Subject: Walking assistance care robot for our care homes

Dear design office,

We run the municipal care homes and are preparing a tender for a walking assistance care robot. It should drive itself to a resident, steady them while they walk indoors behind it, and offer a seat for rests. We expect to buy 300 a year for three years, at no more than €9,000 each.

Residents lean on it with up to 80 kg, shared by both arms. The arm supports must come down to 900 mm or lower, and adjust under power by at least 200 mm with that load on them. A sitter weighs up to 100 kg. The seat may be no higher than 520 mm and must not hinder walking. Both a person in front and the walking resident must be able to read the screen. We need 0.8 m/s, a 24 V supply and three hours' running per charge.

Our doorways are 800 mm clear, sills are up to 15 mm high and ramps 1 in 12. Keep the robot under 950 mm long and 85 kg, so that two staff can handle it on a van's tail lift. With the arms fully up, a backward pull of 200 N at the hands must not tip it over, whether or not the resident is leaning. Moving parts must not trap fingers (ISO 13854). The resident needs a stop button within reach, and staff must be able to roll the robot away after a power failure. It will be wiped daily with mild detergent.

The award depends on written acceptance tests. Our caretakers do the upkeep, so they must be able to change the battery with hand tools and replace a damaged cover singly.

You build small series in metal and plastics. We understand that tooling may cost €150,000 in all, and that four fitters do the final assembly.

Kind regards,
Procurement, Municipal Care Homes

## Design

## What the leaning resident asks of the frame

The worst case is 800 N on the grips with the arms fully up. The grips sit 483 mm behind the lift's axis, so the lift must guide 800 × 0.483 = 386 N m as well as raise the load. The sitter is the second case: 981 N about 194 mm from the hinge, taken as 200 N m.

## Main choices

| Question | Chosen | Alternative | Why it loses |
|---|---|---|---|
| Drive axle | 142 mm ahead of the grips, rollers behind | Axle at the rollers' place | The driven wheels carry about 34% of the empty weight instead of 48%, so they slip sooner on a ramp |
| Lift | One central column | One in each arm | The column is 94 mm on its narrow side; each tail has about 65 mm inside |
| Lift screw | Trapezoidal, 16 × 4 mm | Ball screw | It runs back under load and needs a brake |
| Large covers | Formed sheet | Injection moulding | Nine moulds at an assumed €80,000 come to €720,000, about €800 per robot |

## Staying upright with the wheels ahead of the hands

The chosen axle has a price. At 65 kg, with the centre of mass estimated at 262 mm back and 404 mm up, a pull of (638 × 264 − 800 × 142) / 930 = 59 N lifts the casters. Two nylon rollers therefore stand 67 mm behind the grips and 5 mm off the floor. The robot rocks 1.4° and lands on them.

Tipping over the rollers takes (638 × 473 + 800 × 67) / 930 = 382 N. The rock itself, the wheel springs and the wheels' own weight reduce that to about 300 N, or about 260 N with nobody leaning.

Rollers could lift the driven tyres off the floor. On a 15 mm sill the tyres must drop (15 − 5) × 512 / 721 = 7 mm. Each wheel therefore rides on a trailing carrier that swings 5.5°, which is 15 mm at the axle. A spring presses each tyre down with 180 × 94 / 158 = 107 N. In normal use the robot's weight holds the carriers up against the rails.

## A column that lifts and guides

An aluminium slider runs inside an aluminium column on sixteen acetal pads. At full height the two sets of pads are 213 mm apart, so each carries 386 / 0.213 = 1,810 N over two pads, about 2.4 MPa. Peelable shims set the play to 0.05 mm.

The screw's lead angle is 5.2°, below a friction angle of about 8.8°, so it holds without power. The nut floats on shoulder screws and leaves side load to the pads. A double-row bearing with a static rating of 4.3 kN takes the thrust.

A screw that holds without power would also hold a caught hand. A 6 mm crank, kept in the store under the seat, therefore turns the motor's rear shaft through a plugged hole in the skirt's right side. With the main switch off, 75 turns raise the arms by 75 / 12 × 4 = 25 mm.

Covers that met at the waist would close to 6 mm as the lift comes down, and leave fingers to a switch mat. The upper housing's lower edge therefore sits 30 mm higher. Where the gap slopes most, in front, it keeps 6 + 30 × 0.8 − 2 = 28 mm over the mat, against the 25 mm that a finger needs. The mat stops the motor for a whole hand.

The arms are one bent tube, 32 × 2.5 mm. With 400 N on each grip, torsion of 52 MPa and bending of 43 MPa meet beside the yoke: about 100 MPa combined, against 355 MPa for the steel. The weld round the bar bears less under repeated leaning; its fatigue life is to be worked out.

## Motors against their loads

| Axis | Needed | Available, rated |
|---|---|---|
| Wheels, 1:12 ramp, 85 + 80 kg | 135 N slope + 32 N rolling = 167 N | 2 × 7 / 0.070 = 200 N |
| Lift | 800 + 163 N weight + 2 × 1,810 × 0.2 friction ≈ 1,690 N | 2,000 N |
| Seat, about 3.4 kg | 33 N × 0.19 m = 6.3 N m | 8 N m |
| Display, about 1.2 kg | 12 N × 0.11 m = 1.3 N m | 3 N m |

## A seat that folds out of the stride

The seat folds upright at the back of the walking bay. When it is open, its arms rest on a steel bar 22 mm from the hinge. This keeps the sitter's 200 N m off the gears, but loads the hinge: (9,090 − 981) / 2 = 4.06 kN per bush, or 25 MPa on 15 × 11 mm. Steel-backed bushes stand about 250 MPa. A sitter on the front edge, 321 mm out, brings 315 N m and 40 MPa.

The arms are cranked so that the seat's root keeps 26 mm from the hinge cover. They pass through 7.5 mm slots, too narrow for a finger.

## One screen for two readers

The display turns about its top edge. After 139° it faces level to the rear; stopped earlier, it leans back towards a standing resident's eyes. The travel runs on to 165°. Both pivots are hollow: one takes the motor's shaft, the other the display's lead.

## Materials and how they are made

| Pieces | Material | Process | What it asks of the shape |
|---|---|---|---|
| Chassis, inner frame | mainly S235 | Laser cut, bent, sawn, welded | Flat blanks, straight tubes |
| Outrigger, arm tube, seat arms | S355 | Laser cut or bent | One bend radius in the tube |
| Column, slider | 6063-T6 | Extruded | Screw ports in the corners |
| Wheel carriers, column foot | 6061-T6 | Milled | Two or three set-ups |
| Housings, skirt, wing | ABS, 3 mm | Thermoformed, mostly routed | Leaning walls, round edges |
| Bay liner, doors | ABS | Laser cut; liner bent hot | Flat developments |
| Display shells, camera surround | PC-ABS | Injection moulded | Draft, even walls |
| Arm pads, cushion | Polyurethane foam | Moulded with its own skin | No open pores to wipe |
| Cover bosses | PA12 | Laser sintered | None; angles cost nothing |

Only the display's shells and the camera surround get injection moulds. The aluminium lift and the thin covers also keep the mass down.

Wheel motors, casters, battery, computer, laser scanner, cameras, range sensors and load cells are bought. The load cells above the grips read how the resident pushes and steers.

## Leads across a 250 mm stroke

Five leads go to the head in a 21 mm conduit, which hangs in a loop beside the column. The stop button has a lead of its own. It cuts drive power, which also applies the wheel brakes.

## Building and upkeep

The lift, seat unit, inner frame and upper body are separate bench units, so four fitters can work in parallel. The chassis receives wheels, lift, seat and inner frame in that order. The upper body is then lowered on a hoist and bolted to the slider. The side panels and battery go in last.

Covers are screwed on. The battery slides out to the rear behind a door with two M4 screws.

## Check against the brief

| Target | Verdict |
|---|---|
| 80 kg on arms, 100 kg on seat | Worked out above; to be tested |
| Arms at 900 mm or lower, 200 mm travel | Met: about 800 mm, 250 mm; lifting under load to be tested |
| Seat 520 mm or lower, clear of walking | Height met: 455 mm. Folded, it stays about 240 mm ahead of the grips; the stride to be tested |
| Screen for both readers | Met for one reader at a time: 165° of turn |
| 0.8 m/s | Motors rated for it; to be tested |
| 24 V, three hours | 24 V met; 480 Wh / 140 W = 3.4 h, to be tested |
| 800 mm doors, 950 mm length | Met: about 694 and 833 mm; at most 770 and 863 mm with the casters turned outward or forward; the larger casters called for below must keep within the limits |
| Sills and ramps | Ramps: torque suffices, but when the rollers carry the tail, the springs and the wheels' own weight press the tyres down with only about 270 N in all, for a pull of 167 N; grip to be tested. Sills: missed, leaned on and empty. Under a full lean, a square 15 mm edge asks up to 1,620 N × 0.043 m = 70 N m of the wheels, whose own torque shifts almost all of the 85 + 80 kg onto them, and they peak at 30 N m in all; they must get motors that peak at 40 N m each, which are wider and weigh more; their room, axles and current are to be worked out. The edge also asks a friction coefficient of 43 / 55 = 0.8, about the most that dry rubber gives, so the tyres may slip on it; larger wheels would ask less grip but more torque, so the 40 N m must rise with their size. Empty and from rest, the casters ask 305 N of push from tyres that carry 339 N, a coefficient of 0.9, so the casters must grow too; both sizes are to be worked out. Without a run-up, the leaned-on rollers ask 753 × 25.5 / 27.5 = 700 N, but the tyres then grip with at most 270 × 0.8 = 216 N. The rollers must therefore clear 15 mm; what that leaves against tipping is to be worked out. All of this is to be tested |
| 85 kg | 65 kg budgeted; the pieces add up to about 74 kg, and the stronger wheel motors and larger wheels and casters will add to that; to be weighed |
| 200 N pull | About 260 N at worst; to be tested |
| Fingers | Seat and lift met by their gaps; display missed, as it closes to under 25 mm; to be tested once changed |
| Stop button in reach | 436 mm ahead of the grips; to be tested with residents |
| Rolling without power | Met: a knob on each wheel frees its brake |
| Self-driving, wiping | To be tested |
| Battery and covers | Battery met. Covers missed in part: the side panels come off singly, but others, such as the upper housing and waist band, need the upper body lifted off, and the ledge the inner frame. These must be split so that each half comes off from outside, at the price of more seams; where these run and what holds each half is to be worked out |
| Written acceptance tests | Not written yet; each test named here needs its load, position and limit |
| 300 a year, four fitters | Bench units serve it; to be proved on a first batch |
| €9,000, €150,000 tooling | Not costed; formed covers, laser-cut steel and few moulds serve both, but parts, labour and tools must still be priced |

Weak spots remain:

- The casters lift at a light pull. Facing up a ramp with the arms raised and loaded, the robot rests on its rollers, and its tyres may slip. The drive axle must move back until the casters stay down there; how far is to be worked out, as it takes weight off the empty robot's tyres.
- At its motor's peak the display closes with about 5 / 0.2 = 25 N at the free edge, plus its own weight, and harder nearer the hinge. A switch strip on the head must stop and reverse it at a touch; how it fits into the 3 mm between the two is to be worked out.

The model that follows doesn't have these changes yet, nor the stronger wheel motors, larger wheels and casters, higher rollers and split covers that the table above calls for. We won't release the robot until all of them are in and tested.

design.py (build123d, millimetres) builds the pieces and their assembly, and ends with product, the parts list, where each made piece names the folder of its shop programs. Its other words: bodies: what moves as one, the first standing still; joins: how the copies of a body hold; joints: a tree, each at 0 in the pose drawn; stops: copies that meet at the end of a range; couples: gears, screws, belts and cables; rolls: how it runs on the floor; springs: their two ends; cables: drawn only; order: each copy with the way it comes from, and how far; show: about six seconds of the product at work; along: threaded on before the wire is fixed; seat: steadied by a rider; carries: the load of its use; yearly: how many are made in a year; spec: the ratings, loads, sizes and flows of such a product; drives: what moves each axis; tools: tool points with their payload; unit: two parts of one bought reducer or screw; tolerances: datums, sizes and fits that matter, by piece. Part 1 of 6:

FILE: design.py
"""Walking assistance care robot: two driven wheels, a lift with two arms, a flip-over display and a folding seat.

x runs across (the robot's left is +x), y rearward from the front casters, z up. The lift is down, the display at home and the seat folded.
"""
import contextlib
import functools
import math

from build123d import *


# ---------------------------------------------------------------- Sizes of the covers
WALL = 3  # thermoformed ABS, drawn even; it thins to about half where the draw is deepest
SEAM = 1
DRAFT = 3
EDGE_R = 5

# Plans of the housings, one row for each height: z, y of the nose, y of the crease, half widths at shoulder, waist and hip, y of the tail
LOWER_ROWS = ((235, -28, -9, 234, 266, 289, 686), (280, -34, -13, 238, 269, 290, 686), (320, -37, -14, 239, 269, 290, 657), (360, -38, -14, 238, 267, 289, 615),
              (430, -34, -11, 234, 263, 286, 562), (520, -26, -4, 226, 257, 282, 512), (675, -16, 6, 215, 248, 273, 448))
# ... and for the U-shaped ones, y of the bay's back wall and its half width as well
UPPER_ROWS = ((552, -20, 2, 217, 246, 270, 690, 299, 208), (790, -32, -18, 232, 259, 283, 704, 311, 196))
DECK_ROWS = ((765, -32, -18, 232, 259, 283, 704, 311, 196), (800, -30, -16, 230, 257, 281, 702, 309, 198))
# The skirt's rows give the half width at its crease and over the wheel too
SKIRT_ROWS = ((38, 30, 38, 186, 214, 250, 668, 402, 160, 168, 268), (92, 24, 29, 207, 238, 268, 676, 405, 157, 184, 287), (160, 16, 19, 227, 258, 281, 684, 409, 153, 200, 291), (240, 9, 10, 240, 269, 287, 692, 414, 148, 208, 295))
NECK_ROWS = ((190, 98, 101, 0, 254, 276, 676, 404, 207), (275, 103, 106, 0, 249, 271, 671, 399, 212))

# Edges seen from the side, as (y, z) poles
WAIST_LINE = ((-70, 528), (-30, 558), (2, 581), (45, 602), (130, 627), (250, 647), (340, 658), (370, 658), (400, 658), (430, 658))
WAIST_TOP = 658
WAIST_GAP, WAIST_RISE = 6, 30  # half the gap lies on each side of the waist line; the upper housing's edge is raised as well, which keeps over 25 open for fingers, lift down, though the loaded arms sag 3
BAND_TOP_LINE = (*WAIST_LINE, (760, WAIST_TOP))
MAT_T, MAT_INSET = 2, 6  # the safety mat
BAND_LINE = ((-70, 489), (-30, 519), (2, 542), (45, 564), (130, 591), (250, 612), (370, 625), (500, 628), (760, 628))
ARM_UNDERCUT = ((490, 688), (520, 688), (545, 693), (562, 702), (580, 712), (610, 719), (680, 719), (760, 719))
UPPER_LINE = (*[(y, z + WAIST_RISE) for y, z in WAIST_LINE], *ARM_UNDERCUT)  # lower edge of the upper housing
ARM_LINE = ((-70, 779), (60, 779), (130, 779), (210, 779), (275, 779), (370, 769), (480, 755), (610, 739), (760, 732))
LEDGE_LINE = ((-70, 203), (60, 203), (130, 203), (165, 203), (188, 203), (212, 213), (235, 213), (290, 213), (410, 213), (520, 224), (630, 232), (760, 238))
LEDGE_Z = 203
SKIRT_Z = 38
SKIRT_R = 14
SKIRT_LIP_Y, SKIRT_LIP_Z = 96, 168  # its rim under the wing
HOUSING_Z = 250  # lower edge of the white housing
NECK_TOP = 258
SPLIT_X = 180  # seam between front and side panels
BAY_X, BAY_Y = 218, 305  # the bay for the seat, 430 clear at the hips
RIM_Z, DECK_Z = 779, 797

GROOVE_Z, GROOVE_HALF, GROOVE_DEEP, GROOVE_END = 369, 13, 8, (259, 168)
SONAR_Z, SONAR_X, SONAR_D = 296, 202, 17
SPEAKER_Z, SPEAKER_RING, SPEAKER_SLOT = 683, 22, (10, 4)
FLOOR_EYE_Z, FLOOR_EYE_XS, FLOOR_EYE_D = 75, (-165, -114, -57, 0, 57, 114, 165), 10
DOCK_PANEL_X, DOCK_PANEL_Z, DOCK_PANEL_PROUD = 100, 96, 2
DOCK_EYE_X, DOCK_EYE_Z = 17, 110
PORT_Y, PORT_Z, PORT_D = 372, 84, 16
CHIN_SLOT_X, CHIN_SLOT_Z = 108, 786

WING_PLAN = ((0, -31), (80, -30), (170, -22), (225, -15), (258, -24), (285, -43), (322, -46), (346, -24), (348, 20), (343, 58), (312, 84), (255, 92), (170, 92), (80, 92), (0, 92))
WING_TOP, WING_TIP, WING_DEEP, WING_EDGE_R = 205, 162, 32, 5
WING_KNEE, WING_FOOT, WING_BEND_R, WING_SKEW = 229, 274, 24, 0.3

DECK_SIDE_X, PAD_Y = 193, 30
# Arm pad, one row for each y: inner and outer x, top at the inner and the outer edge
PAD_ROWS = ((30, 195, 219, 799, 800), (90, 195, 241, 800, 801), (180, 195, 261, 801, 801), (290, 195, 276, 801, 798), (400, 195, 284, 800, 786),
            (520, 195, 285, 797, 770), (610, 197, 281, 793, 761), (665, 202, 276, 783, 758), (697, 216, 264, 767, 754), (708, 229, 251, 749, 745))

CHEEK_X, CHEEK_FRONT_X, CHEEK_FLARE, CHEEK_DRAFT = 107, 179, 3, 3
CHEEK_PROFILE = ((-8, 780), (-60, 811), (-61, 849), (-40, 849), (93, 959), (128, 959), (140, 938), (184, 938), (190, 780))
CHEEK_R = 7
HEAD_BACK_X, HEAD_BACK_Y, HEAD_BACK_TOP, HEAD_BACK_R = 176, (191, 292), 934, 16


SIDE_SPOTS = ((14, 520), (76, 546), (510, 294))  # y, z of the screws in each lower side panel
CHEST_SPOTS = ((4, 762), (14, 654))  # y, z on each side of the upper housing
SKIRT_SPOT = (186, 143)  # x, z
NECK_SPOT = (290, 235)  # y, z
BAND_SPOTS = (170, (60, 268))  # x, and each y, under the upper housing
COVER_GAP = 0.3  # between a flat tab and the hollow wall that is screwed to it
TRIM_GAP = 0.2  # under a rim that is trimmed on the forming tool
GLUE_GAP = 0.1
BOSS_SAG = 0.1  # of a hollow wall behind a flat block
ARCH_X, ARCH_HALF, ARCH_Z = 206, 76, 84
HATCH_X, HATCH_Y, HATCH_Z, HATCH_SPOT = 106, 386, (44, 120), (92, 85)  # the battery's door in the back wall of the bay; x, z of its screws
RELEASE_NOTCH = (176, 24, 94)  # in the skirt: x, half length, top
CARRIER_NOTCH, LEG_NOTCH = (150, 232, 462, 626, 50), (177, 203, 644, 720, 124)  # from and to x, from and to y, top
TAIL_BOSS_ZS = (360, 590)  # where the side panels' tails are screwed to the liner
DECK_WINDOWS = ((150, -12, 168), (106, 192, 232))  # half width, front, back
BOSS = (24, 20, 12)  # blocks bonded into the covers
BOSS_REACH = 15  # from the wall to the insert
CHEEK_BOSS_YS, FRONT_BOSS_XS, WING_BOSS_XS, WING_BOSS_Y = (72, 150), (100, 55), (60, 180), 2

# ---------------------------------------------------------------- Sizes of chassis and wheels
WHEEL_X, WHEEL_Y, WHEEL_D, WHEEL_W = 252, 526, 140, 44
AXLE_D, AXLE_FLATS, AXLE_Z = 16, 13, WHEEL_D / 2
CASTER_X, CASTER_Y, CASTER_D, CASTER_TRAIL, CASTER_TOP = 308, -13, 100, 27, 132
CASTER_STEM = 12  # M12 stem in a 12.5 hole
ROLLER_Y, ROLLER_GAP, ROLLER, ROLLER_HUB, ROLLER_SHOULDER = 735, 5, (75, 17), (22, 19.2), (10, 35)  # the anti-tip rollers stand behind the grips, just off the floor
ROLLER_Z, LEG_R, LEG_T, LEG_H, LEG_FRONT, LEG_SCREW_YS = ROLLER_GAP + ROLLER[0] / 2, 14, 15, 30, 560, (572, 612)
PLATE = 8  # outrigger, cross plate, column seats, axle pads and yoke
EDGE_BREAK = 0.3  # the cut edges of tub, outrigger and hood, which are too large to tumble, are broken by hand before coating
TUB_T, TUB_X, TUB_FLANGE_X, TUB_Y, TUB_Z = 3, 170, 206, (100, 385), (42, 262)
TUB_CABLE_HOLE = (300, 150)  # y, z
NOSE_Y, NOSE_Z = (30, 78), 177
RAIL, RAIL_WALL, RAIL_Y, REAR_TUBE_WALL = 40, 3, (266, 622), 2
AXLE_PAD_L, AXLE_SCREW_GRID, AXLE_SQUEEZE, AXLE_BUFFER_T = 60, (22, 40), 0.2, 2
AXLE_PAD_Z = AXLE_Z + AXLE_FLATS / 2
RAIL_X, RAIL_Z = TUB_X + RAIL / 2, AXLE_PAD_Z + PLATE + AXLE_BUFFER_T
# Each drive wheel rides on a trailing carrier. The robot's weight holds it up against the rail; while the rollers carry the tail, on a sill or at a ramp's foot,
# a spring keeps the tyre on the floor, down to 15 lower
CARRIER_Y, CARRIER_W, CARRIER_H, CARRIER_WAIST, CARRIER_NOSE, DROOP = 368, 37.4, 23, 24, 13, 5.5
CARRIER_TOP = AXLE_PAD_Z - AXLE_SQUEEZE
CARRIER_Z, LUG_T, LUG_TOP = CARRIER_TOP - CARRIER_H / 2, 6, RAIL_Z + 28
CARRIER_PIN, CARRIER_BUSH, DROOP_SHOULDER = (10, 50), (10, 12, 9, 18), (10, 70)  # shoulder screws; the bush's bore, seat, length and flange
CARRIER_SHIM = 1  # under the head of the carrier's screw, so that its shoulder ends flush with the lug
SHOULDER_NECK, SHOULDER_HEAD, SHOULDER_PLAY = (6.25, 2.8), (16, 7), 0.04  # ISO 7379 with a shoulder of 10 f9
SPRING_Y, SPRING_D, SPRING_WIRE, SPRING_COILS, SPRING_FREE, SPRING_L = 462, 20, 2.5, 14, 90, 55  # 180 N, which is 110 N at the tyre
SPRING_TOP, SPRING_POCKET, SPRING_HOLE, DROOP_HOLES = RAIL_Z + RAIL - RAIL_WALL, 21, 22, (13, 8.2)  # the droop screw's holes in carrier and rail
BUSH_LEAD_IN = 0.8
OUTRIGGER_Z, OUTRIGGER_KNEE, OUTRIGGER_Y = NOSE_Z + PLATE, 219, (-10, 66)
BATTERY, BATTERY_Y, BATTERY_PLUG, BATTERY_PAD = (150, 280, 70), 235, (25, 65, 14, 20, 50), (50, 40, 28)
STRAP_T, STRAP_W, STRAP_FOOT, STRAP_PLAY, STRAP_YS = 2, 20, 17, 0.5, (150, 322)

# ---------------------------------------------------------------- Sizes of the lift
STROKE = 250
COLUMN_Y, CROSS_TUBE_YS = 185, (127, 252)
FOOT_Z, FOOT_T, FOOT_X, FOOT_Y, FOOT_BOLT_X = 180, 20, 72, (114, 266), 62
COLUMN, COLUMN_WALL, COLUMN_Z = (124, 94), 4, (FOOT_Z + FOOT_T, 745)
SLIDER, SLIDER_WALL, SLIDER_Z = (96, 66), 3, (238, 761)
PORT_R, PORT_CORE = 7, 6.8  # screw ports in the corners of both tubes, tapped M8
GUIDE_D, GUIDE_PEG, GUIDE_SHIM, GUIDE_PLAY, GUIDE_INSET, GUIDE_PITCH = 24, 7, 0.5, 0.05, 22, (58, 28)  # a pair on each side of a tube, close to its corners
COLLAR_T, COLLAR_GAP, NUT_PLATE_T, STOP_WASHER_T = 4, 1.5, 14, 5
LEAD_D, LEAD = 16, 4  # Tr16x4
NUT_D, NUT_FLANGE, NUT_PCD, NUT_L = 28, (48, 9.8), 38, 36
NUT_SHOULDER, NUT_FLOAT = (5, 10), 0.5  # the nut floats on shoulder screws, so that the guides take all side load
NUT_Z = SLIDER_Z[0] - NUT_PLATE_T - NUT_FLANGE[1]
LEAD_TOP = NUT_Z + NUT_L + STROKE
THRUST_BEARING = (10, 30, 14, 17.6)  # 3200, two rows in angular contact: bore, outside, width, inner ring
SUPPORT_RING, LOCK_NUT, LEAD_END = (16, 1.2), (16, 5), (8, 7, 24)  # DIN 988 ring; M10 x 1 nut; the end for the motor, with its flat
CAP_D, CAP_T, CAP_PCD = 56, 4, 44
WORM_BOX, WORM_PILOT, WORM_SCREW_GRID = (66, 46), 26, 52
CRANK_AT, CRANK_HEX, CRANK_HOLE, CRANK_PLUG = (COLUMN_Y + 16, FOOT_Z - 30), 6, 14, 16  # y, z of the motor's shaft; its socket; the holes in the tub's web and in the skirt
BUFFER_X, BUFFER_D = 38, 14
END_SWITCH_ZS, END_SWITCH_GAP = (228, 470), 1
END_SWITCH_IN = (COLUMN[1] - SLIDER[1]) / 2 - END_SWITCH_GAP

# ---------------------------------------------------------------- Sizes of the inner frame and electrics
FRAME_T, FRAME_Z, BRACKET_T = 3, (TUB_Z[1], 505), 2
REST_ROOTS, REST_W, REST_GAP = ((190, 200), (BAY_X + 9, 380)), 20, 1  # fingers that back the side panels
RIVET_HOLE, RIVET_HEAD, RIVET_NECK, RIVET_L = 6, 0.5, 3, 7.5  # blind rivet nuts M4 in the tubes
POST, POST_WALL, POST_X, POST_YS = 20, 2, 135, (88, 292)
LIDAR_Y, LIDAR_D, LIDAR_Z = 15, 62, 210
TRAY_T, TRAY_SCREW_ZS = 3, (300, 476)
TRAY_X, TRAY_Y, TRAY_FRONT = POST_X + POST / 2 + RIVET_HEAD, sum(POST_YS) / 2, POST_YS[0] - POST / 2 - RIVET_HEAD
BOARD, BOARD_HOLES, BOARD_T, BOARD_LIFT = (130, 80), (120, 70), 1.6, 12
BOARD_Z, GEAR_BAY_Z, GEAR_BAY_HOLES = 440, 338, (140, 60)  # on each side tray: the board, and under it the driver, or two contactors and the fuse
SWITCHGEAR_XS, CONTACTOR, FUSE_HOLDER = (-GEAR_BAY_HOLES[0] / 2, 0, GEAR_BAY_HOLES[0] / 2), (36, 44, 40), (24, 48, 22)
COMPUTER, COMPUTER_HOLES, COMPUTER_Z = (160, 110, 44), (176, 80), 385
ANTENNA_AT, WHEEL_DRIVER, SOCKET_Z = (72, COMPUTER[1] / 2, 18), (126, 90, 32), 10
# The middle of each plug on the boards
POWER_PLUGS = {"supply": (-44, -29), "contactor 1": (-26, -31), "contactor 2": (-9, -31), "socket": (6, -31), "fan": (44, -32), "computer": (-55, 4), "base": (-36, 31), "head": (36, 31), "stop": (56, 8)}
MOTION_PLUGS = {"supply": (-44, -29), "motor A": (-20, -29), "encoder A": (2, -32), "switch 1": (22, -32), "switch 2": (40, -32), "motor B": (-46, 30), "encoder B": (-28, 32), "can": (10, 32),
                "bus": (38, 32), "grip 1": (56, 13), "grip 2": (56, -13), "mat": (56, 0)}
LINER_TOP, LINER_SCREW_Y = 652, 420

# ---------------------------------------------------------------- Sizes of the seat
SEAT_Y, SEAT_Z, SEAT_SWING = 356, 435, 90
SEAT_SHAFT, SEAT_SHAFT_FLAT, SEAT_SHAFT_HALF = 15, 14, 172
SEAT_BUSH, BUSH_BOSS = (SEAT_SHAFT, 17, 12, 23), (24, 11)  # bore, seat, length and flange; the boss backs its whole length
SUPPORT_X, SUPPORT_T, SUPPORT_BACK = 140, 6, 390
SUPPORT_BOLTS = ((328, 240), (370, 200))  # y, z
SEAT_ARM_X, SEAT_ARM_T, SEAT_ARM_R, SEAT_ARM_DEEP = 132.5, 5, 16, 30
# No finger is caught at the seat: a gap that closes stays over 25, and a slot under 8 (ISO 13854, IEC 60601-1)
FINGER_GAP, ARM_SLOT = 26, 7.5
STOP_BAR_D, STOP_LEVER = 14, 22
MODULE, GEAR_TEETH, PINION_TEETH, GEAR_W, GEAR_X, GEAR_HUB = 1.5, 44, 26, 10, 152, (28, 10)
SEAT_MOTOR_ANGLE = 16  # ahead of plumb under the pivot
HINGE_COVER_R, FAN_AT, MAIN_SWITCH_AT, USER_SONAR_Z = 40, (-60, 310), (60, 310), 310
SEAT_HALF, SEAT_DEEP, SEAT_ROOT = 165, 255, HINGE_COVER_R + FINGER_GAP
SEAT_SPAN, SEAT_TUBE_YS = (SEAT_ROOT, SEAT_ROOT + SEAT_DEEP), (SEAT_ROOT + 30, SEAT_ROOT + 205)
SEAT_BOARD_Z, SEAT_BOARD_T, CUSHION_T, PAN_STANDOFF_L = -9, 9, 20, 25  # the board lies under the pivot's level, so that the folded cushion stands clear of the lift
PAN_Z = SEAT_BOARD_Z - POST - RIVET_HEAD - PAN_STANDOFF_L - WALL
MAGNET, MAGNET_BLOCK, MAGNET_LEVER = (13, 4.5), (15, 10), 27  # two pot magnets hold the folded seat by its arms
DOOR_HALF, DOOR_Y, HINGE_PIN = 90, (SEAT_ROOT + 55, SEAT_ROOT + 217), 5
COVER_BAR, COVER_BAR_HALF = (5, 20), 184

# ---------------------------------------------------------------- Sizes of the arms and their frame
GRIP_X, GRIP_Y, GRIP_D, GRIP_NECK, GRIP_Z = 242, 668, 40, 30, (640, 720)
BAR_D, BAR_WALL, BAR_R, BAR_Y, BAR_Z, BAR_END = 32, 2.5, 70, 254, 743, 646  # the U-bar
GRIP_PLATE_Z, GRIP_TONGUE, PLUG_WELD = BAR_Z - PLATE / 2, (25.6, 40), (8, 28)  # the plate's tongue in the bar; the holes for its plug welds, and how far in
LOAD_CELL, LOAD_CELL_PCD, LOAD_CELL_STUD, GRIP_HOLE = (36, 18), 26, (12, 16), 40
ARM_POST_Y, ARM_FLOOR_Z = 470, WAIST_TOP + WAIST_RISE + WAIST_GAP / 2
YOKE_X, YOKE_Y, YOKE_CHEEK_T, YOKE_SEAT, YOKE_WEB = 66, (140, 278), 6, BAR_D + 0.6, 24
SHROUD_X, SHROUD_Y, SHROUD_Z, SHROUD_T, SHROUD_GAP = 116, (103, 283), 345, 1.5, 5
HOLDER_Z, HOLDER_T = SLIDER_Z[1] + PLATE, 5
HOLDER_POST_X, HOLDER_POST_D = 160, 14
PAD_SHELF = ((208, 32), (228, 90), (240, 200), (250, 301))  # outer edge of the holder's wings under the pads
TRUNK_X, TRUNK_Y, TRUNK_HOLE, BAR_HOLE = 92, 212, (32, 26), 12  # where the leads to the head and the wires of the grips climb
CLIP_REACH, CLIP_Z, RISER_CLIP_Z = 12, 437, 540
FRAME_CLIP_XS, RISER_XS = (-22, 27, -76), (25, -11, 7, -29, 43)  # the leads to the head go down behind the computer, and up the column's front
CONDUIT_D, CONDUIT_R, CONDUIT_Y, CONDUIT_FOOT, CONDUIT_ZS = 21, 64, 140, 288, ((550, 575), (362, 392))  # its loop beside the column, and its clamps on column and shroud; the raised shroud bares the first two
CLAMP_AXIS, CLAMP_LEG, CLAMP_REACH = 12.8, 1.8, 19

# ---------------------------------------------------------------- Sizes of head and display
PIVOT_Y, PIVOT_Z, LEAN, TILT = 112, 981, 41, 165
PIVOT_D, PIVOT_FLAT, PIVOT_BORE, PIVOT_X = 12, 11, 6.5, (79.5, 95.5, 149)
PIVOT_HEAD, PIVOT_HEAD_FLAT, PIVOT_SHOULDER, PIVOT_SOCKET = 19, 8.5, 15.5, (8, 15.5)
PIVOT_BEARING = (12, 24, 6, 15.8)  # F6901
UPRIGHT_X, UPRIGHT_T, BARREL_R = 97, 8, 19
HEAD_FRONT_Y, HEAD_FRONT_T, HOOD_T, HOOD_X, HOOD_Z = -8, 2, 1.5, 131, 936
MOTOR_PLATE_T, MOTOR_PLATE_Z, STANDOFF_L = 3, 925, 20
CHIN, CHIN_Z, CHIN_WINDOW, CHIN_PANE = (209, 47, 38), 825, (102, 20), 1.5
DEPTH_CAMERA = (165, 40, 30)
STOP_BUTTON_Y = 232
# In the display's own frame y runs up the screen from the pivot and z out of the screen
SCREEN_Z, SCREEN_FOOT, SCREEN_HALVES, RECESS_X, RECESS_Y = 45, -198, (184, 197), 133, -24
SHELL, SHELL_DRAFT, BACK_SLOPE = 2.5, 2, 9.6
CORNER_R, ROOT_R, RECESS_R = SHELL / 2, 1, 1.5  # in the mouldings: between walls, at the roots of bosses and webs, and on the recess's edge
BACK_GAP, BACK_LIP, WELL_R, WELL_WALL = 0.3, 1.6, 5, 2  # of the display's back: to the bezel, the lips of its barrels, and its screw wells
BACK_GATE_X, GATE_POCKET = 30, (12, 1.2, 10)  # a pocket in the bezel's rim clears the back's gate: radius, depth and height
EAR = ((-27, 2), (-22, -36), (-4, -54), (15.5, -12))  # y, z
GLASS, GLASS_Y, PANEL = (274, 162, 1.1), -110, (260, 148, 3)
GLASS_LEDGE, TAPE_T = (5, 2.5), 0.5
FRAME_PLATE_Z, HUB_X, HUB_T = 30, 137, 12
DISPLAY_SCREW_X, DISPLAY_SCREW_YS = 162, (-145, -75)
DOWEL, HUB_DOWEL_YS, UPRIGHT_DOWEL_YS = (3, 10), (-34, -60), (4, 130)  # they set the four bores of the hinge in line
COUPLER = (40, 28, 12)  # where the display's thin lead meets the computer's

# ---------------------------------------------------------------- Modelling helpers
LOW = (Align.CENTER, Align.CENTER, Align.MIN)
HIGH = (Align.CENTER, Align.CENTER, Align.MAX)
SIDES = (1, -1)
X, Y, Z = Vector(1, 0, 0), Vector(0, 1, 0), Vector(0, 0, 1)


def span(x0, x1, y0, y1, z0, z1):
    """A block between its faces."""
    return Solid.make_box(abs(x1 - x0), abs(y1 - y0), abs(z1 - z0), Plane((min(x0, x1), min(y0, y1), min(z0, z1))))


def facing(at, way, across=None):
    """The place at a point whose z axis points that way."""
    return Location(Plane(Vector(at), x_dir=across, z_dir=Vector(way)))


def rod(d, at, way, length):
    """A cylinder from a point along a direction."""
    return Solid.make_cylinder(d / 2, length, Plane(Vector(at), z_dir=Vector(way)))


def flip(v):
    """The same point or direction on the robot's other side."""
    return Vector(-v.X, v.Y, v.Z)


def mirrored(piece):
    """The right-hand piece to a left-hand one."""
    with BuildPart() as part:
        add(piece)
        mirror(about=Plane.YZ, mode=Mode.REPLACE)
    return part.part


def between(rows, at):
    """The row at that place, on curves that pass through the given rows and never overshoot them."""
    steps = [b[0] - a[0] for a, b in zip(rows, rows[1:])]
    rates = [[(v - u) / h for u, v in zip(a, b)] for a, b, h in zip(rows, rows[1:], steps)]
    slopes = [rates[0], *([2 * p * q / (p + q) if p * q > 0 else 0 for p, q in zip(a, b)] for a, b in zip(rates, rates[1:])), rates[-1]]
    k = min(max(sum(r[0] <= at for r in rows) - 1, 0), len(steps) - 1)
    h, t = steps[k], (at - rows[k][0]) / steps[k]
    return [(1 + 2 * t) * (1 - t) ** 2 * a + t * (1 - t) ** 2 * h * p + t * t * (3 - 2 * t) * b + t * t * (t - 1) * h * q for a, b, p, q in zip(rows[k], rows[k + 1], slopes[k], slopes[k + 1])]


def fair(poles):
    """A cubic curve from the first pole to the last."""
    spans = len(poles) - 3
    return Edge.make_bspline(poles, [0] * 3 + list(range(spans + 1)) + [spans] * 3, 3)


def mitre(before, here, after, up):
    """How a polygon's corner moves when its sides move 1 to the left."""
    a, b = (here - before).normalized(), (after - here).normalized()
    return up.cross(a + b) / (1 + a.dot(b))


def outline(plan, rows, z, inset=0):
    """The left half of a housing's outline at that height, inset square to its leaning wall."""
    here, above, under = ([Vector(x, y, z) for x, y in plan(*between(rows, height)[1:])] for height in (z, z + 2, z - 2))
    ring, poles = [flip(here[1]), *here, flip(here[-2])], []
    for k, p in enumerate(here):
        inward = mitre(*ring[k:k + 3], Z)
        poles.append(p + inward * inset * math.hypot(1, (above[k] - under[k]).dot(inward.normalized()) / 4))
    ring = [flip(poles[1]), *poles, flip(poles[-2])]
    patches = [ring[k:k + 7] for k in range(0, len(ring) - 3, 4)]
    return Wire([fair([(p[0] + p[1] * 4 + p[2]) / 6, (p[1] * 2 + p[2]) / 3, *p[2:-2], (p[-2] * 2 + p[-3]) / 3, (p[-1] + p[-2] * 4 + p[-3]) / 6]) for p in patches])


def plan_face(half):
    """The whole section to a left half."""
    return Face(Wire([*half.edges(), *half.mirror(Plane.YZ).edges()]))


def lofted(halves, ruled=False):
    """The symmetric solid through left half outlines."""
    tails = [half.vertices().sort_by(Axis.X)[:2].sort_by(Axis.Y)[-1].center() for half in halves]
    skin = Shell.make_loft([Wire([*half.edges(), Edge.make_line(tail, tail - Y * 20)]) for half, tail in zip(halves, tails)], ruled)  # the corner at the tail keeps the patches in step
    left = [face for face in skin.faces() if face.center().X > 0.1]
    return Solid(Shell([*left, *(face.mirror(Plane.YZ) for face in left), plan_face(halves[0]), plan_face(halves[-1])]))


@functools.cache
def hull(plan, rows, inset=0):
    """The smooth solid through a housing's rows."""
    z0, z1, count = rows[0][0], rows[-1][0], 2 if len(rows) == 2 else 3 * len(rows)
    return lofted([outline(plan, rows, z0 + (z1 - z0) * k / (count - 1), inset) for k in range(count)])


def side_curve(line, lift=0, x=0):
    """An edge seen from the side, moved up square to itself."""
    p = [Vector(x, y, z) for y, z in line]
    ends = [2 * p[0] - p[1], *p, 2 * p[-1] - p[-2]]
    return fair([q + mitre(*ends[k:k + 3], X) * lift for k, q in enumerate(p)])


@functools.cache
def below(line, lift=0):
    """All that lies under an edge seen from the side."""
    curve = side_curve(line, lift, -400)
    corners = [curve @ 1, Vector(-400, (curve @ 1).Y, 0), Vector(-400, (curve @ 0).Y, 0), curve @ 0]
    return Solid.extrude(Face(Wire([curve, *(Edge.make_line(a, b) for a, b in zip(corners, corners[1:]))])), X * 800)


def rim(shape):
    """The edges where a housing's wall meets its top or bottom."""
    edges = [e for wall in shape.faces().filter_by(GeomType.BSPLINE) for e in wall.edges()]
    return [e for e in edges if sum(e.is_same(other) for other in edges) == 1]


def sharp_edges(shape, hollow):
    """The edges at which two faces meet in a sharp corner: the hollow ones, or those that stand out."""
    sides = {}
    for face in shape.faces():
        for edge in face.edges():
            sides.setdefault(edge, []).append(face.normal_at(edge @ 0.5))
    sharp = {edge: normals for edge, normals in sides.items() if len(normals) == 2 and normals[0].dot(normals[1]) < 0.9}
    return [edge for edge, (a, b) in sharp.items() if shape.solid().is_inside(edge @ 0.5 + (a - b) * 0.05) == hollow]


def inside_corners(shape):
    return sharp_edges(shape, hollow=True)


def cut_edges(sheet):
    """The edges of a sheet's outline and windows, without those of its round holes."""
    return [edge for edge in sharp_edges(sheet, hollow=False) if not edge.is_closed]


def blended(shape, edges, radius):
    """The shape with those edges rounded; on a free-form skin the radius may differ by some tenths."""
    for change in (0, -0.2, 0.2, -0.4, 0.4, -0.6, 0.6):
        with contextlib.suppress(Exception):
            if (result := shape.solid().fillet(radius + change, edges)).is_valid:
                return result
    raise ValueError("this edge can't be rounded")


def on_wall(solid, start, way):
    """Where a line first meets a solid: the point and the outward normal."""
    hits = solid.find_intersection_points(Axis(start, way))
    return min(hits, key=lambda hit: (hit[0] - Vector(start)).length)


def rounded(corners, radius=0):
    """A polygon with round corners; a corner may give its own radius as a third number."""
    p, ends, arcs = [Vector(*c[:2]) for c in corners], [], []
    for k, corner in enumerate(corners):
        a, b = (p[k - 1] - p[k]).normalized(), (p[(k + 1) % len(p)] - p[k]).normalized()
        r, half = corner[2] if len(corner) > 2 else radius, math.radians(a.get_angle(b)) / 2
        ends.append((p[k] + a * r / math.tan(half), p[k] + b * r / math.tan(half)))
        if (ends[-1][0] - ends[-1][1]).length > 0.01:
            arcs.append(Edge.make_three_point_arc(ends[-1][0], p[k] + (a + b).normalized() * (r / math.sin(half) - r), ends[-1][1]))
    face = Face(Wire(arcs + [Edge.make_line(a[1], b[0]) for a, b in zip(ends, ends[1:] + ends[:1]) if (a[1] - b[0]).length > 0.001]))
    return face if face.normal_at().Z > 0 else -face


def oblong(x0, x1, y0, y1, radius=0):
    return rounded([(x0, y0), (x1, y0), (x1, y1), (x0, y1)], radius)


def folded(points, thickness, radius):
    """The section of bent sheet whose metal lies left of a path; the radius is the inner one."""
    p = [Vector(*q[:2]) for q in points]
    ends, near, far = [2 * p[0] - p[1], *p, 2 * p[-1] - p[-2]], [], []
    for k, q in enumerate(p):
        turn, r = (q - ends[k]).cross(ends[k + 2] - q).Z, points[k][2] if len(points[k]) > 2 else radius
        radii = (0, 0) if abs(turn) < 1e-6 else (r + thickness, r) if turn > 0 else (r, r + thickness)
        near.append((q.X, q.Y, radii[0]))
        far.append((*tuple(q + mitre(*ends[k:k + 3], Z) * thickness)[:2], radii[1]))
    return rounded(near + far[::-1])


def symmetric(half):
    """All corners to those of the left half."""
    return [*half, *[(-c[0], *c[1:]) for c in half[::-1]]]


def pairs(*points):
    """Each point on both sides of the robot."""
    return [Vector(s * p[0], *p[1:]) for p in points for s in SIDES]


def grid(a, b):
    """The corners of a rectangle about the origin."""
    return [(s * a / 2, t * b / 2) for s in SIDES for t in SIDES]


def circle_of(diameter, count, start=45):
    return [tuple(Vector(diameter / 2, 0).rotate(Axis.Z, start + 360 / count * k))[:2] for k in range(count)]


def turned(profile):
    """The half section of a round piece, from diameters and heights."""
    return Plane.XZ * rounded([(d / 2, z) for d, z in profile])


def tab(spot, level, thickness, width=14, foot=30):
    """A tab bent up or down from a level sheet, whose underside is at that level, to lie behind a cover's screw."""
    at, normal = spot
    out = Vector(normal.X, normal.Y, 0).normalized()
    plane, up = Plane(at - normal * (WALL + COVER_GAP), x_dir=out, z_dir=out.cross(Z)), 1 if at.Z > level else -1
    along = Vector(-normal.Z, normal.dot(out))
    corner = along * ((level + thickness * (up < 0) - plane.origin.Z) / along.Y)
    path = [tuple(p)[:2] for p in (corner - X * foot, corner, along * 8 * up)][::up]
    return Solid.extrude(plane.offset(-width / 2) * folded(path, thickness, thickness), plane.z_dir * width)


def lower_plan(nose, crease, shoulder, waist, hip, tail):
    return [(0, nose), (90, nose + 1), (160, crease - 7), (190, crease), (shoulder - 19, crease + 21), (shoulder, 68), (waist, 170), (hip - 2, 300), (hip + 2, (tail + 260) / 2),
            (hip - 1, tail - 42), (hip - 8, tail - 12), (hip - 42, tail - 2), (150, tail + 10), (75, tail + 16), (0, tail + 16)]


def bay_plan(tail, back, half):
    return [(half, tail - 90), (half, back + 110), (half, back + 36), (half - 10, back + 10), (half - 36, back), (80, back), (0, back)]


def upper_plan(nose, crease, shoulder, waist, hip, tail, back, half):
    return [(0, nose), (90, nose + 1), (160, crease - 7), (190, crease), (shoulder - 19, crease + 21), (shoulder, 68), (waist, 170), (hip - 6, 300), (hip + 2, 470), (hip - 2, 610),
            (hip - 8, tail - 30), (hip - 30, tail - 2), (half + 30, tail - 2), (half + 8, tail - 30), *bay_plan(tail, back, half)]


def skirt_plan(nose, crease, shoulder, waist, hip, tail, back, half, crease_x, fender):
    return [(0, nose), (80, nose), (crease_x - 34, crease - 4), (crease_x - 4, crease), (crease_x + 12, crease + 22), (shoulder + 4, 100), (waist, 180), (hip - 6, 320), (hip, 405), (fender, 460), (fender, 560), (fender - 3, tail - 50),
            (fender - 12, tail - 14), (fender - 42, tail), (half + 40, tail), (half + 10, tail - 12), (half, tail - 42), *bay_plan(tail, back, half)]


def neck_plan(nose, crease, _, waist, hip, tail, back, half):
    return [(0, nose), (90, nose), (175, nose), (waist - 40, crease), (waist - 17, crease + 24), (waist - 3, 180), (hip - 6, 320), (hip, 440), (hip, 560), (hip - 1, tail - 50),
            (hip - 6, tail - 14), (hip - 24, tail), (half + 22, tail), (half + 6, tail - 12), (half, tail - 42), *bay_plan(tail, back, half)]


def wing_plan(inset):
    half = [Vector(x, y) for x, y in WING_PLAN]
    ring = [flip(half[1]), *half, flip(half[-2])]
    return [tuple(p + mitre(*ring[k:k + 3], Z) * inset)[:2] for k, p in enumerate(half)]


# ---------------------------------------------------------------- Outer forms; with an inset, the room inside each
@functools.cache
def skirt_form(inset=0):
    """The skirt as a tub, with the raised panel for the docking eyes."""
    with BuildPart() as part:
        add(hull(skirt_plan, SKIRT_ROWS, inset) & span(-400, 400, -100, 800, SKIRT_Z + 1 + inset, 238))
        add(blended(part.part, part.faces().sort_by(Axis.Z)[0].edges(), SKIRT_R - inset), mode=Mode.REPLACE)
        at, normal = on_wall(hull(skirt_plan, SKIRT_ROWS), (0, -200, DOCK_PANEL_Z), Y)
        face, less = Plane(at, x_dir=X, z_dir=normal).offset(DOCK_PANEL_PROUD - inset), inset / 4
        ramps = [face.offset(-deep) * oblong(less - DOCK_PANEL_X - 1.7 * deep, DOCK_PANEL_X - less + 1.7 * deep, less - 1.7 * deep, 200, 10 + 1.7 * deep) for deep in (-4, 10)]
        panel = Solid.make_loft([ramp.outer_wire() for ramp in ramps], True)
        add(panel & Pos(0, -DOCK_PANEL_PROUD, 0) * hull(skirt_plan, SKIRT_ROWS, inset) & span(-400, 400, -100, 800, 0, 238))
    return part.part


@functools.cache
def wing_under(drop):
    """All that lies so far under the wing's top, which steps down to the casters along a skewed knee."""
    slide = drop * math.tan(math.atan2(WING_TOP - WING_TIP, WING_FOOT - WING_KNEE) / 2) if drop < WING_DEEP else 6
    with BuildPart() as part:
        with BuildSketch(Plane.XZ.offset(100)) as profile:
            shift = 100 * WING_SKEW + slide
            Polygon((-450, 100), (450, 100), (450, WING_TIP - drop), (WING_FOOT - shift, WING_TIP - drop), (WING_KNEE - shift, WING_TOP - drop), (-450, WING_TOP - drop), align=None)
            knee, foot = (profile.vertices().sort_by_distance((x - shift, z - drop, 0))[0] for x, z in ((WING_KNEE, WING_TOP), (WING_FOOT, WING_TIP)))
            fillet(knee, WING_BEND_R - drop * (drop < WING_DEEP))
            fillet(foot, WING_BEND_R + drop * (drop < WING_DEEP))
        extrude(amount=250, dir=(WING_SKEW, 1, 0))
        split(bisect_by=Plane.YZ)
        mirror(about=Plane.YZ)
    return part.part


WING_ROWS = ((115, -1), (215, 4))  # z, and how far the plan has drawn in


@functools.cache
def wing_form(inset=0):
    with BuildPart() as part:
        add(hull(wing_plan, WING_ROWS, inset) & wing_under(inset))
        add(blended(part.part, [e for e in rim(part.part) if e.center().Z > WING_TIP - 10], WING_EDGE_R - inset), mode=Mode.REPLACE)
    return part.part


@functools.cache
def lower_form(inset=0):
    """The lower housing, with the recessed band round its front."""
    flank, shift = GROOVE_DEEP + 4, inset * math.tan(math.pi / 8)
    levels = [(-GROOVE_HALF - shift - flank, -4), (-GROOVE_HALF - shift, GROOVE_DEEP), (GROOVE_HALF + shift, GROOVE_DEEP), (GROOVE_HALF + shift + flank, -4)]
    waist = lofted([outline(lower_plan, LOWER_ROWS, GROOVE_Z + dz, inset + deep) for dz, deep in levels], ruled=True)
    x, y = GROOVE_END
    end_r = GROOVE_HALF + 4 + inset * math.sqrt(2)
    with BuildPart() as groove:
        add(span(-300, 300, -60, y, 0, 800))
        add([Solid.make_cone(end_r - 10, end_r + 26, 36, Plane((s * (x - GROOVE_DEEP - 10), y, GROOVE_Z), z_dir=(s, 0, 0))) for s in SIDES])
        add(span(-400, 400, -100, 400, GROOVE_Z + levels[0][0] + 1, GROOVE_Z + levels[-1][0] - 1), mode=Mode.INTERSECT)
        add(waist, mode=Mode.SUBTRACT)
    return hull(lower_plan, LOWER_ROWS, inset) - groove.part


@functools.cache
def waist_form(inset=0):
    """The grey band and the deck that it carries on top of the lower housing."""
    with BuildPart() as part:
        add(hull(lower_plan, LOWER_ROWS, inset) & span(-400, 400, -100, 800, 500, 700) & below(BAND_TOP_LINE, -WAIST_GAP / 2 - inset))
        add(blended(part.part, [e for e in rim(part.part) if e.center().Z > 520], EDGE_R - 0.8 * inset), mode=Mode.REPLACE)
    return part.part


@functools.cache
def upper_form(inset=0):
    """The upper housing with its two arms, as a tub."""
    with BuildPart() as part:
        add(hull(upper_plan, UPPER_ROWS, inset) - below(UPPER_LINE, WAIST_GAP / 2 + inset))
        add(blended(part.part, [e for e in rim(part.part) if e.center().Z < RIM_Z], EDGE_R - inset), mode=Mode.REPLACE)
    return part.part


@functools.cache
def deck_form(inset=0):
    with BuildPart() as part:
        add(hull(upper_plan, DECK_ROWS, inset) & span(-400, 400, -100, 800, 0, DECK_Z - inset))
        add(blended(part.part, part.faces().sort_by(Axis.Z)[-1].edges(), EDGE_R - inset), mode=Mode.REPLACE)
    return part.part


CHEEK_FACE = Plane((CHEEK_FRONT_X, CHEEK_PROFILE[1][0], 0), x_dir=(math.sin(math.radians(CHEEK_FLARE)), math.cos(math.radians(CHEEK_FLARE)), 0), z_dir=(math.cos(math.radians(CHEEK_FLARE)), -math.sin(math.radians(CHEEK_FLARE)), 0))


def drawn_in(corners, inset, radius):
    """A polygon, given anticlockwise, with its sides moved in and its corners rounded."""
    p = [Vector(c) for c in corners]
    turns = [(p[k - 1], q, p[(k + 1) % len(p)]) for k, q in enumerate(p)]
    return rounded([(*tuple(q + mitre(a, q, b, Z) * inset)[:2], radius - inset if (q - a).cross(b - q).Z > 0 else radius / 2 + inset) for a, q, b in turns])


@functools.cache
def cheek_form(inset=0):
    with BuildPart() as part:
        extrude(Plane.YZ.offset(CHEEK_X - 23) * drawn_in(CHEEK_PROFILE[::-1], inset - 1, CHEEK_R + 7), amount=115, dir=X, taper=CHEEK_DRAFT)
        split(bisect_by=CHEEK_FACE.offset(-inset), keep=Keep.BOTTOM)
        fillet(part.faces().sort_by(Axis.X)[-1].edges(), EDGE_R - inset)
    return part.part


@functools.cache
def head_back_form(inset=0):
    front, back = HEAD_BACK_Y
    with BuildPart() as part:
        with BuildSketch(Plane.XZ.offset(20 - front)):
            with Locations((0, (HEAD_BACK_TOP + 760) / 2)):
                RectangleRounded(2 * (HEAD_BACK_X + 1 - inset), HEAD_BACK_TOP - 758 - 2 * inset, HEAD_BACK_R + 6 - inset)
        extrude(amount=back - inset - front + 20, dir=Y, taper=CHEEK_DRAFT)
        fillet(part.faces().sort_by(Axis.Y)[-1].edges(), 12 - inset)
    return part.part


@functools.cache
def pad_form():
    """The left arm pad's skin: level at the front, falling outward and rounding off toward the grip."""
    sections = []
    for k in range(26):
        y = PAD_Y + (PAD_ROWS[-1][0] - PAD_Y) * math.sin(math.pi / 2 * k / 25 * 0.96) / math.sin(math.pi / 2 * 0.96)
        _, x0, x1, z0, z1 = between(PAD_ROWS, y)
        r, floor = min(9, (x1 - x0) / 3), 715
        crown = [(x0 + 1.5, z0 - r), (x0 + 2, z0 - r / 4), (x0 + 2 + r, z0 + 1), ((x0 + x1) / 2, (z0 + z1) / 2 + 3), (x1 - 2 - r, z1 + 1), (x1 - 2, z1 - r / 4), (x1 - 1.5, z1 - r)]
        curve = fair([Vector(x, y, z) for x, z in [(x0 - 1, floor), (x0 + 1, z0 - 2 * r), *crown, (x1 - 1, z1 - 2 * r), (x1 + 1, floor)]])
        sections.append(Wire([curve, Edge.make_line(curve @ 1, curve @ 0)]))
    return Solid.make_loft(sections)


# ---------------------------------------------------------------- Screws, and where they sit
CAP, BUTTON, SUNK, GRUB, TAPPING, SHOULDER = "ISO4762", "ISO7380", "ISO10642", "ISO4026", "TAPPING", "SHOULDER"
PITCHES = {3: 0.5, 4: 0.7, 5: 0.8, 6: 1, 8: 1.25, 12: 1.75}
CLEARANCES = {3: 3.4, 3.5: 4, 3.9: 4.5, 4: 4.5, 5: 5.5, 6: 6.6, 8: 9}
HEADS = {CAP: {3: (5.5, 3), 4: (7, 4), 5: (8.5, 5), 6: (10, 6), 8: (13, 8)}, BUTTON: {3: (5.7, 1.65), 4: (7.6, 2.2), 5: (9.5, 2.75), 6: (10.5, 3.3), 8: (14, 4.4)},
         SUNK: {4: (8.96, 2.48)}, TAPPING: {3.5: (6.6, 2.9), 3.9: (7.4, 3.2)}}
INSERT = (5, 6)  # brass insert M4: hole and length
CLINCH = {3: (4.2, 6.3, 1.5), 4: (5.4, 7.9, 2), 5: (6.4, 8.7, 2)}  # self-clinching nuts: shank, body and its height


def tapped(size, at, way, deep):
    """A blind thread, and the tap drill's run beyond it."""
    return rod(size, at, way, deep) + rod(round(size - PITCHES[size] + 0.01, 1), at, way, deep + 3 * PITCHES[size])


class Screws:
    """Like screws. Each spot is where a head bears and the way it faces, within frame; grip is what the shank passes before its thread.
    A sheet too thin to be tapped carries clinch nuts on its far side."""

    def __init__(self, standard, size, length, grip, spots, frame=Location(), sheet=0):
        self.kind, self.size, self.length, self.grip, self.spots, self.sheet = (standard, size, length), size, length, grip, spots, sheet
        self.thread_depth = length - grip + 2 * PITCHES.get(size, 0)
        self.places = [frame * facing(*spot) for spot in spots]
        self.seats = [place * Pos(0, 0, -grip) for place in self.places]
        self.nuts = [seat * Pos(0, 0, -sheet) * Rot(180, 0, 0) for seat in self.seats]

    def holes(self):
        return [rod(CLEARANCES[self.size], at + way, -way, self.grip + 2) for at, way in self.spots]

    def threads(self, through=0):
        """Blind threads, or threads through a wall that thick."""
        if through:
            return [rod(self.size, at - way * (self.grip - 1), -way, through + 2) for at, way in self.spots]
        return [tapped(self.size, at - way * self.grip, -way, self.thread_depth) for at, way in self.spots]

    def nut_holes(self):
        return [rod(CLINCH[self.size][0], at - way * (self.grip - 1), -way, self.sheet + 2) for at, way in self.spots]

    def sockets(self):
        return [rod(INSERT[0], at - way * (self.grip - 1), -way, INSERT[1] + 3) for at, way in self.spots]


def dowel_holes(places):
    """Reamed H7 through the plate in which each dowel starts and blind into the piece beyond, both at once, screwed up on a mandrel through the hinge's bores."""
    d, length = DOWEL
    return [place * (rod(d, (0, 0, 0), Z, length + 2) + Solid.make_cone(d / 2 - 0.15, 0.1, 0.8, Plane.XY.offset(length + 2))) for place in places]


def faced(way, points):
    return [(Vector(p), Vector(way)) for p in points]


def both(*spots):
    """Each spot on the left, and its twin on the right."""
    return [twin for at, way in spots for twin in ((Vector(at), Vector(way)), (flip(Vector(at)), flip(Vector(way))))]


def side_spot(solid, y, z):
    """A point on the left side of a housing, and its normal."""
    return on_wall(solid, (500, y, z), -X)


def front_spot(solid, x, z):
    return on_wall(solid, (x, -200, z), Y)


def band_spot(x, y):
    return on_wall(below(BAND_TOP_LINE, -WAIST_GAP / 2), (x, y, 800), -Z)


def boss_place(spot, z, sag=0):
    """Where a bonded block stands against the inside of a wall, with its insert's mouth at that height."""
    at, normal = spot
    out = Vector(normal.X, normal.Y, 0).normalized()
    wall = at - out * ((WALL + GLUE_GAP + sag + (z - at.Z) * normal.Z) / normal.dot(out))
    return Location(Plane(Vector(wall.X, wall.Y, z) - out * BOSS_REACH, x_dir=out, z_dir=Z))


def tail_boss_place(z, side):
    """Where such a block stands between a side panel's tail and the liner."""
    frame = Plane.XY.rotated((0, -90 * side, 0))
    at, normal = on_wall(LOWER_HULL, (side * (BAY_X + BOSS[2] / 2), 900, z), -Y)
    return frame.location * boss_place((frame.to_local_coords(at), frame.to_local_coords(normal)), -BAY_X, BOSS_SAG)


SKIRT_HULL, NECK_HULL, LOWER_HULL, UPPER_HULL = hull(skirt_plan, SKIRT_ROWS), hull(neck_plan, NECK_ROWS), hull(lower_plan, LOWER_ROWS), hull(upper_plan, UPPER_ROWS)
LIFT_AXIS = Pos(0, COLUMN_Y, 0)
SEAT = Pos(0, SEAT_Y, SEAT_Z) * Rot(90, 0, 0)  # y along the seat, z out of its cushion
SEAT_ARM_MIDDLES = [s * (SEAT_ARM_X + SEAT_ARM_T / 2) for s in SIDES]
SEAT_MOTOR_AT = Vector(0, SEAT_Y, SEAT_Z) + Vector(0, 0, -MODULE * (GEAR_TEETH + PINION_TEETH) / 2).rotate(Axis.X, -SEAT_MOTOR_ANGLE)
SEAT_ENCODER = facing((-SUPPORT_X - SUPPORT_T, SEAT_Y, SEAT_Z), -X, -Y) * Rot(0, 0, 30)
DISPLAY = Pos(0, PIVOT_Y, PIVOT_Z) * Rot(90 - LEAN, 0, 0)
PLUMB = (-Z).rotate(Axis.X, LEAN - 90)  # straight down, in the display's frame
TRAYS = [facing((s * TRAY_X, TRAY_Y, 0), X * s, Y * s) for s in SIDES]  # y is the height, z points away from the posts
FRONT_TRAY = facing((0, TRAY_FRONT, 0), -Y, X)
HEAD_TRAY = facing((0, HEAD_BACK_Y[1] - WALL, DECK_Z + TRAY_T + 10 + BOARD[1] / 2), -Y, X)
BOARD_SEATS = [tray * Pos(0, BOARD_Z, 0) for tray in TRAYS] + [HEAD_TRAY]
CHEEK_BOSSES = [boss_place(spot, DECK_Z) for y in CHEEK_BOSS_YS for spot in both((CHEEK_FACE.from_local_coords((y - CHEEK_PROFILE[1][0], DECK_Z)), CHEEK_FACE.z_dir))]
FRONT_BOSS_SPOTS = [both(front_spot(LOWER_HULL, x, z - BOSS[2] / 2)) for x, z in zip(FRONT_BOSS_XS, FRAME_Z)]
FRONT_BOSSES = [[boss_place(spot, z, BOSS_SAG) for spot in spots] for spots, z in zip(FRONT_BOSS_SPOTS, FRAME_Z)]
TAIL_BOSSES = [tail_boss_place(z, s) for z in TAIL_BOSS_ZS for s in SIDES]
HATCH_AT, HATCH_OUT = on_wall(SKIRT_HULL, (0, 600, HATCH_SPOT[1]), -Y)
HATCH = Plane(HATCH_AT, x_dir=-X, z_dir=HATCH_OUT)  # the outer face of the battery's door
CONDUIT_X = COLUMN[0] / 2 + CLAMP_AXIS
COLUMN_CLAMPS = [facing((COLUMN[0] / 2, CONDUIT_Y, z), X, Y) for z in CONDUIT_ZS[0]]
SHROUD_CLAMPS = [facing((CONDUIT_X, SHROUD_Y[1] - SHROUD_T, z), -Y, X) for z in CONDUIT_ZS[1]]
UPRIGHT_DOWELS = [Pos(p) for p in pairs(*[(UPRIGHT_X + UPRIGHT_T / 2, y, HOLDER_Z) for y in UPRIGHT_DOWEL_YS])]
HUB_DOWELS = [facing(p, -Z) for p in pairs(*[(HUB_X + HUB_T / 2, y, FRAME_PLATE_Z + BRACKET_T) for y in HUB_DOWEL_YS])]
COLUMN_PORTS, SLIDER_PORTS = (grid(w - 2 * PORT_R, d - 2 * PORT_R) for w, d in (COLUMN, SLIDER))

TUB_FLOOR, FRAME_FLOOR, HOLDER_TOP = TUB_Z[0] + TUB_T, FRAME_Z[0] + FRAME_T, HOLDER_Z + HOLDER_T
UPRIGHT_MIDDLE, TILT_MOTOR_X = UPRIGHT_X + UPRIGHT_T / 2, UPRIGHT_X - STANDOFF_L - MOTOR_PLATE_T
MOTOR_PLATE_HOLES = [(PIVOT_Y + s * 12, MOTOR_PLATE_Z) for s in SIDES]
DECK_POSTS = pairs((162, 22), (122, 212), (122, 266))
PAN_POSTS = pairs(*[(112, y) for y in SEAT_TUBE_YS])
SPEAKER_Y = HEAD_FRONT_Y - 4

OUTRIGGER_SCREWS = Screws(BUTTON, 8, 16, PLATE, faced(Z, pairs(*[(x, 50, OUTRIGGER_Z + PLATE) for x in (105, 148)])))
AXLE_SCREWS = Screws(CAP, 6, 30, CARRIER_H + AXLE_SQUEEZE, faced(-Z, pairs(*[(RAIL_X + x, WHEEL_Y + y, CARRIER_TOP - CARRIER_H) for x, y in grid(*AXLE_SCREW_GRID)])))
CARRIER_SCREWS = Screws(SHOULDER, 8, 13, 0, both(((TUB_X - TUB_T - CARRIER_SHIM + CARRIER_PIN[1], CARRIER_Y, CARRIER_Z), -X)))
DROOP_SCREWS = Screws(SHOULDER, 8, 13, RAIL_WALL, faced(-Z, pairs((RAIL_X, SPRING_Y, SPRING_TOP))))
LEG_SCREWS = Screws(CAP, 6, 16, RAIL_WALL, faced(-Z, pairs(*[(RAIL_X, y, RAIL_Z) for y in LEG_SCREW_YS])))
ROLLER_SCREWS = Screws(SHOULDER, 8, 13, 0, both(((RAIL_X - LEG_T / 2, ROLLER_Y, ROLLER_Z), X)))
HATCH_SCREWS = Screws(BUTTON, 4, 8, WALL, faced(HATCH_OUT, [HATCH_AT + p for p in pairs((HATCH_SPOT[0], 0))]), sheet=TUB_T)
SKIRT_SCREWS = Screws(BUTTON, 5, 12, WALL, faced(-Z, pairs(*[(130, y, TUB_Z[0] - WALL) for y in (114, 360)])), sheet=TUB_T)  # long enough for a floor that keeps the sheet's 6 mm
SKIRT_FACE_SCREWS = Screws(BUTTON, 4, 10, WALL + COVER_GAP, both(front_spot(SKIRT_HULL, *SKIRT_SPOT)))
SKIRT_MOUNT_SCREWS = Screws(BUTTON, 4, 10, TUB_T, both(*[((TUB_X - TUB_T, y, SKIRT_SPOT[1]), -X) for y in (48, 64)]))
NECK_SCREWS = Screws(BUTTON, 4, 10, WALL + COVER_GAP, both(side_spot(NECK_HULL, *NECK_SPOT)), sheet=TUB_T)
WING_SCREWS = Screws(BUTTON, 4, 14, PLATE, faced(-Z, pairs(*[(x, WING_BOSS_Y, OUTRIGGER_Z) for x in WING_BOSS_XS])))

FOOT_SCREWS = Screws(CAP, 8, 30, FOOT_T, faced(Z, pairs(*[(FOOT_BOLT_X, y - COLUMN_Y, COLUMN_Z[0]) for y in CROSS_TUBE_YS])), LIFT_AXIS)
COLUMN_SCREWS = Screws(CAP, 8, 30, 11, faced(-Z, [(x, y, COLUMN_Z[0] - 11) for x, y in COLUMN_PORTS]), LIFT_AXIS)
COLLAR_SCREWS = Screws(BUTTON, 8, 16, COLLAR_T, faced(Z, [(x, y, COLUMN_Z[1] + COLLAR_T) for x, y in COLUMN_PORTS]), LIFT_AXIS)
NUT_PLATE_SCREWS = Screws(CAP, 8, 30, NUT_PLATE_T, faced(-Z, [(x, y, SLIDER_Z[0] - NUT_PLATE_T) for x, y in SLIDER_PORTS]), LIFT_AXIS)
YOKE_SCREWS = Screws(CAP, 8, 30, PLATE, faced(Z, [(x, y, HOLDER_Z) for x, y in SLIDER_PORTS]), LIFT_AXIS)
LEAD_NUT_SCREWS = Screws(SHOULDER, 4, 8, 0, faced(-Z, [(x, y, NUT_Z + NUT_FLANGE[1]) for x, y in circle_of(NUT_PCD, 4)]), LIFT_AXIS)
CAP_SCREWS = Screws(BUTTON, 4, 12, CAP_T, faced(Z, [(x, y, COLUMN_Z[0] + CAP_T) for x, y in circle_of(CAP_PCD, 4, 0)]), LIFT_AXIS)
LIFT_MOTOR_SCREWS = Screws(CAP, 5, 55, WORM_BOX[1], faced(-Z, [(x, y, FOOT_Z - WORM_BOX[1]) for x, y in grid(WORM_SCREW_GRID, WORM_SCREW_GRID)]), LIFT_AXIS)
STOP_WASHER_SCREWS = Screws(BUTTON, 6, 16, STOP_WASHER_T, faced(Z, [(0, 0, LEAD_TOP + 4 + STOP_WASHER_T)]), LIFT_AXIS)
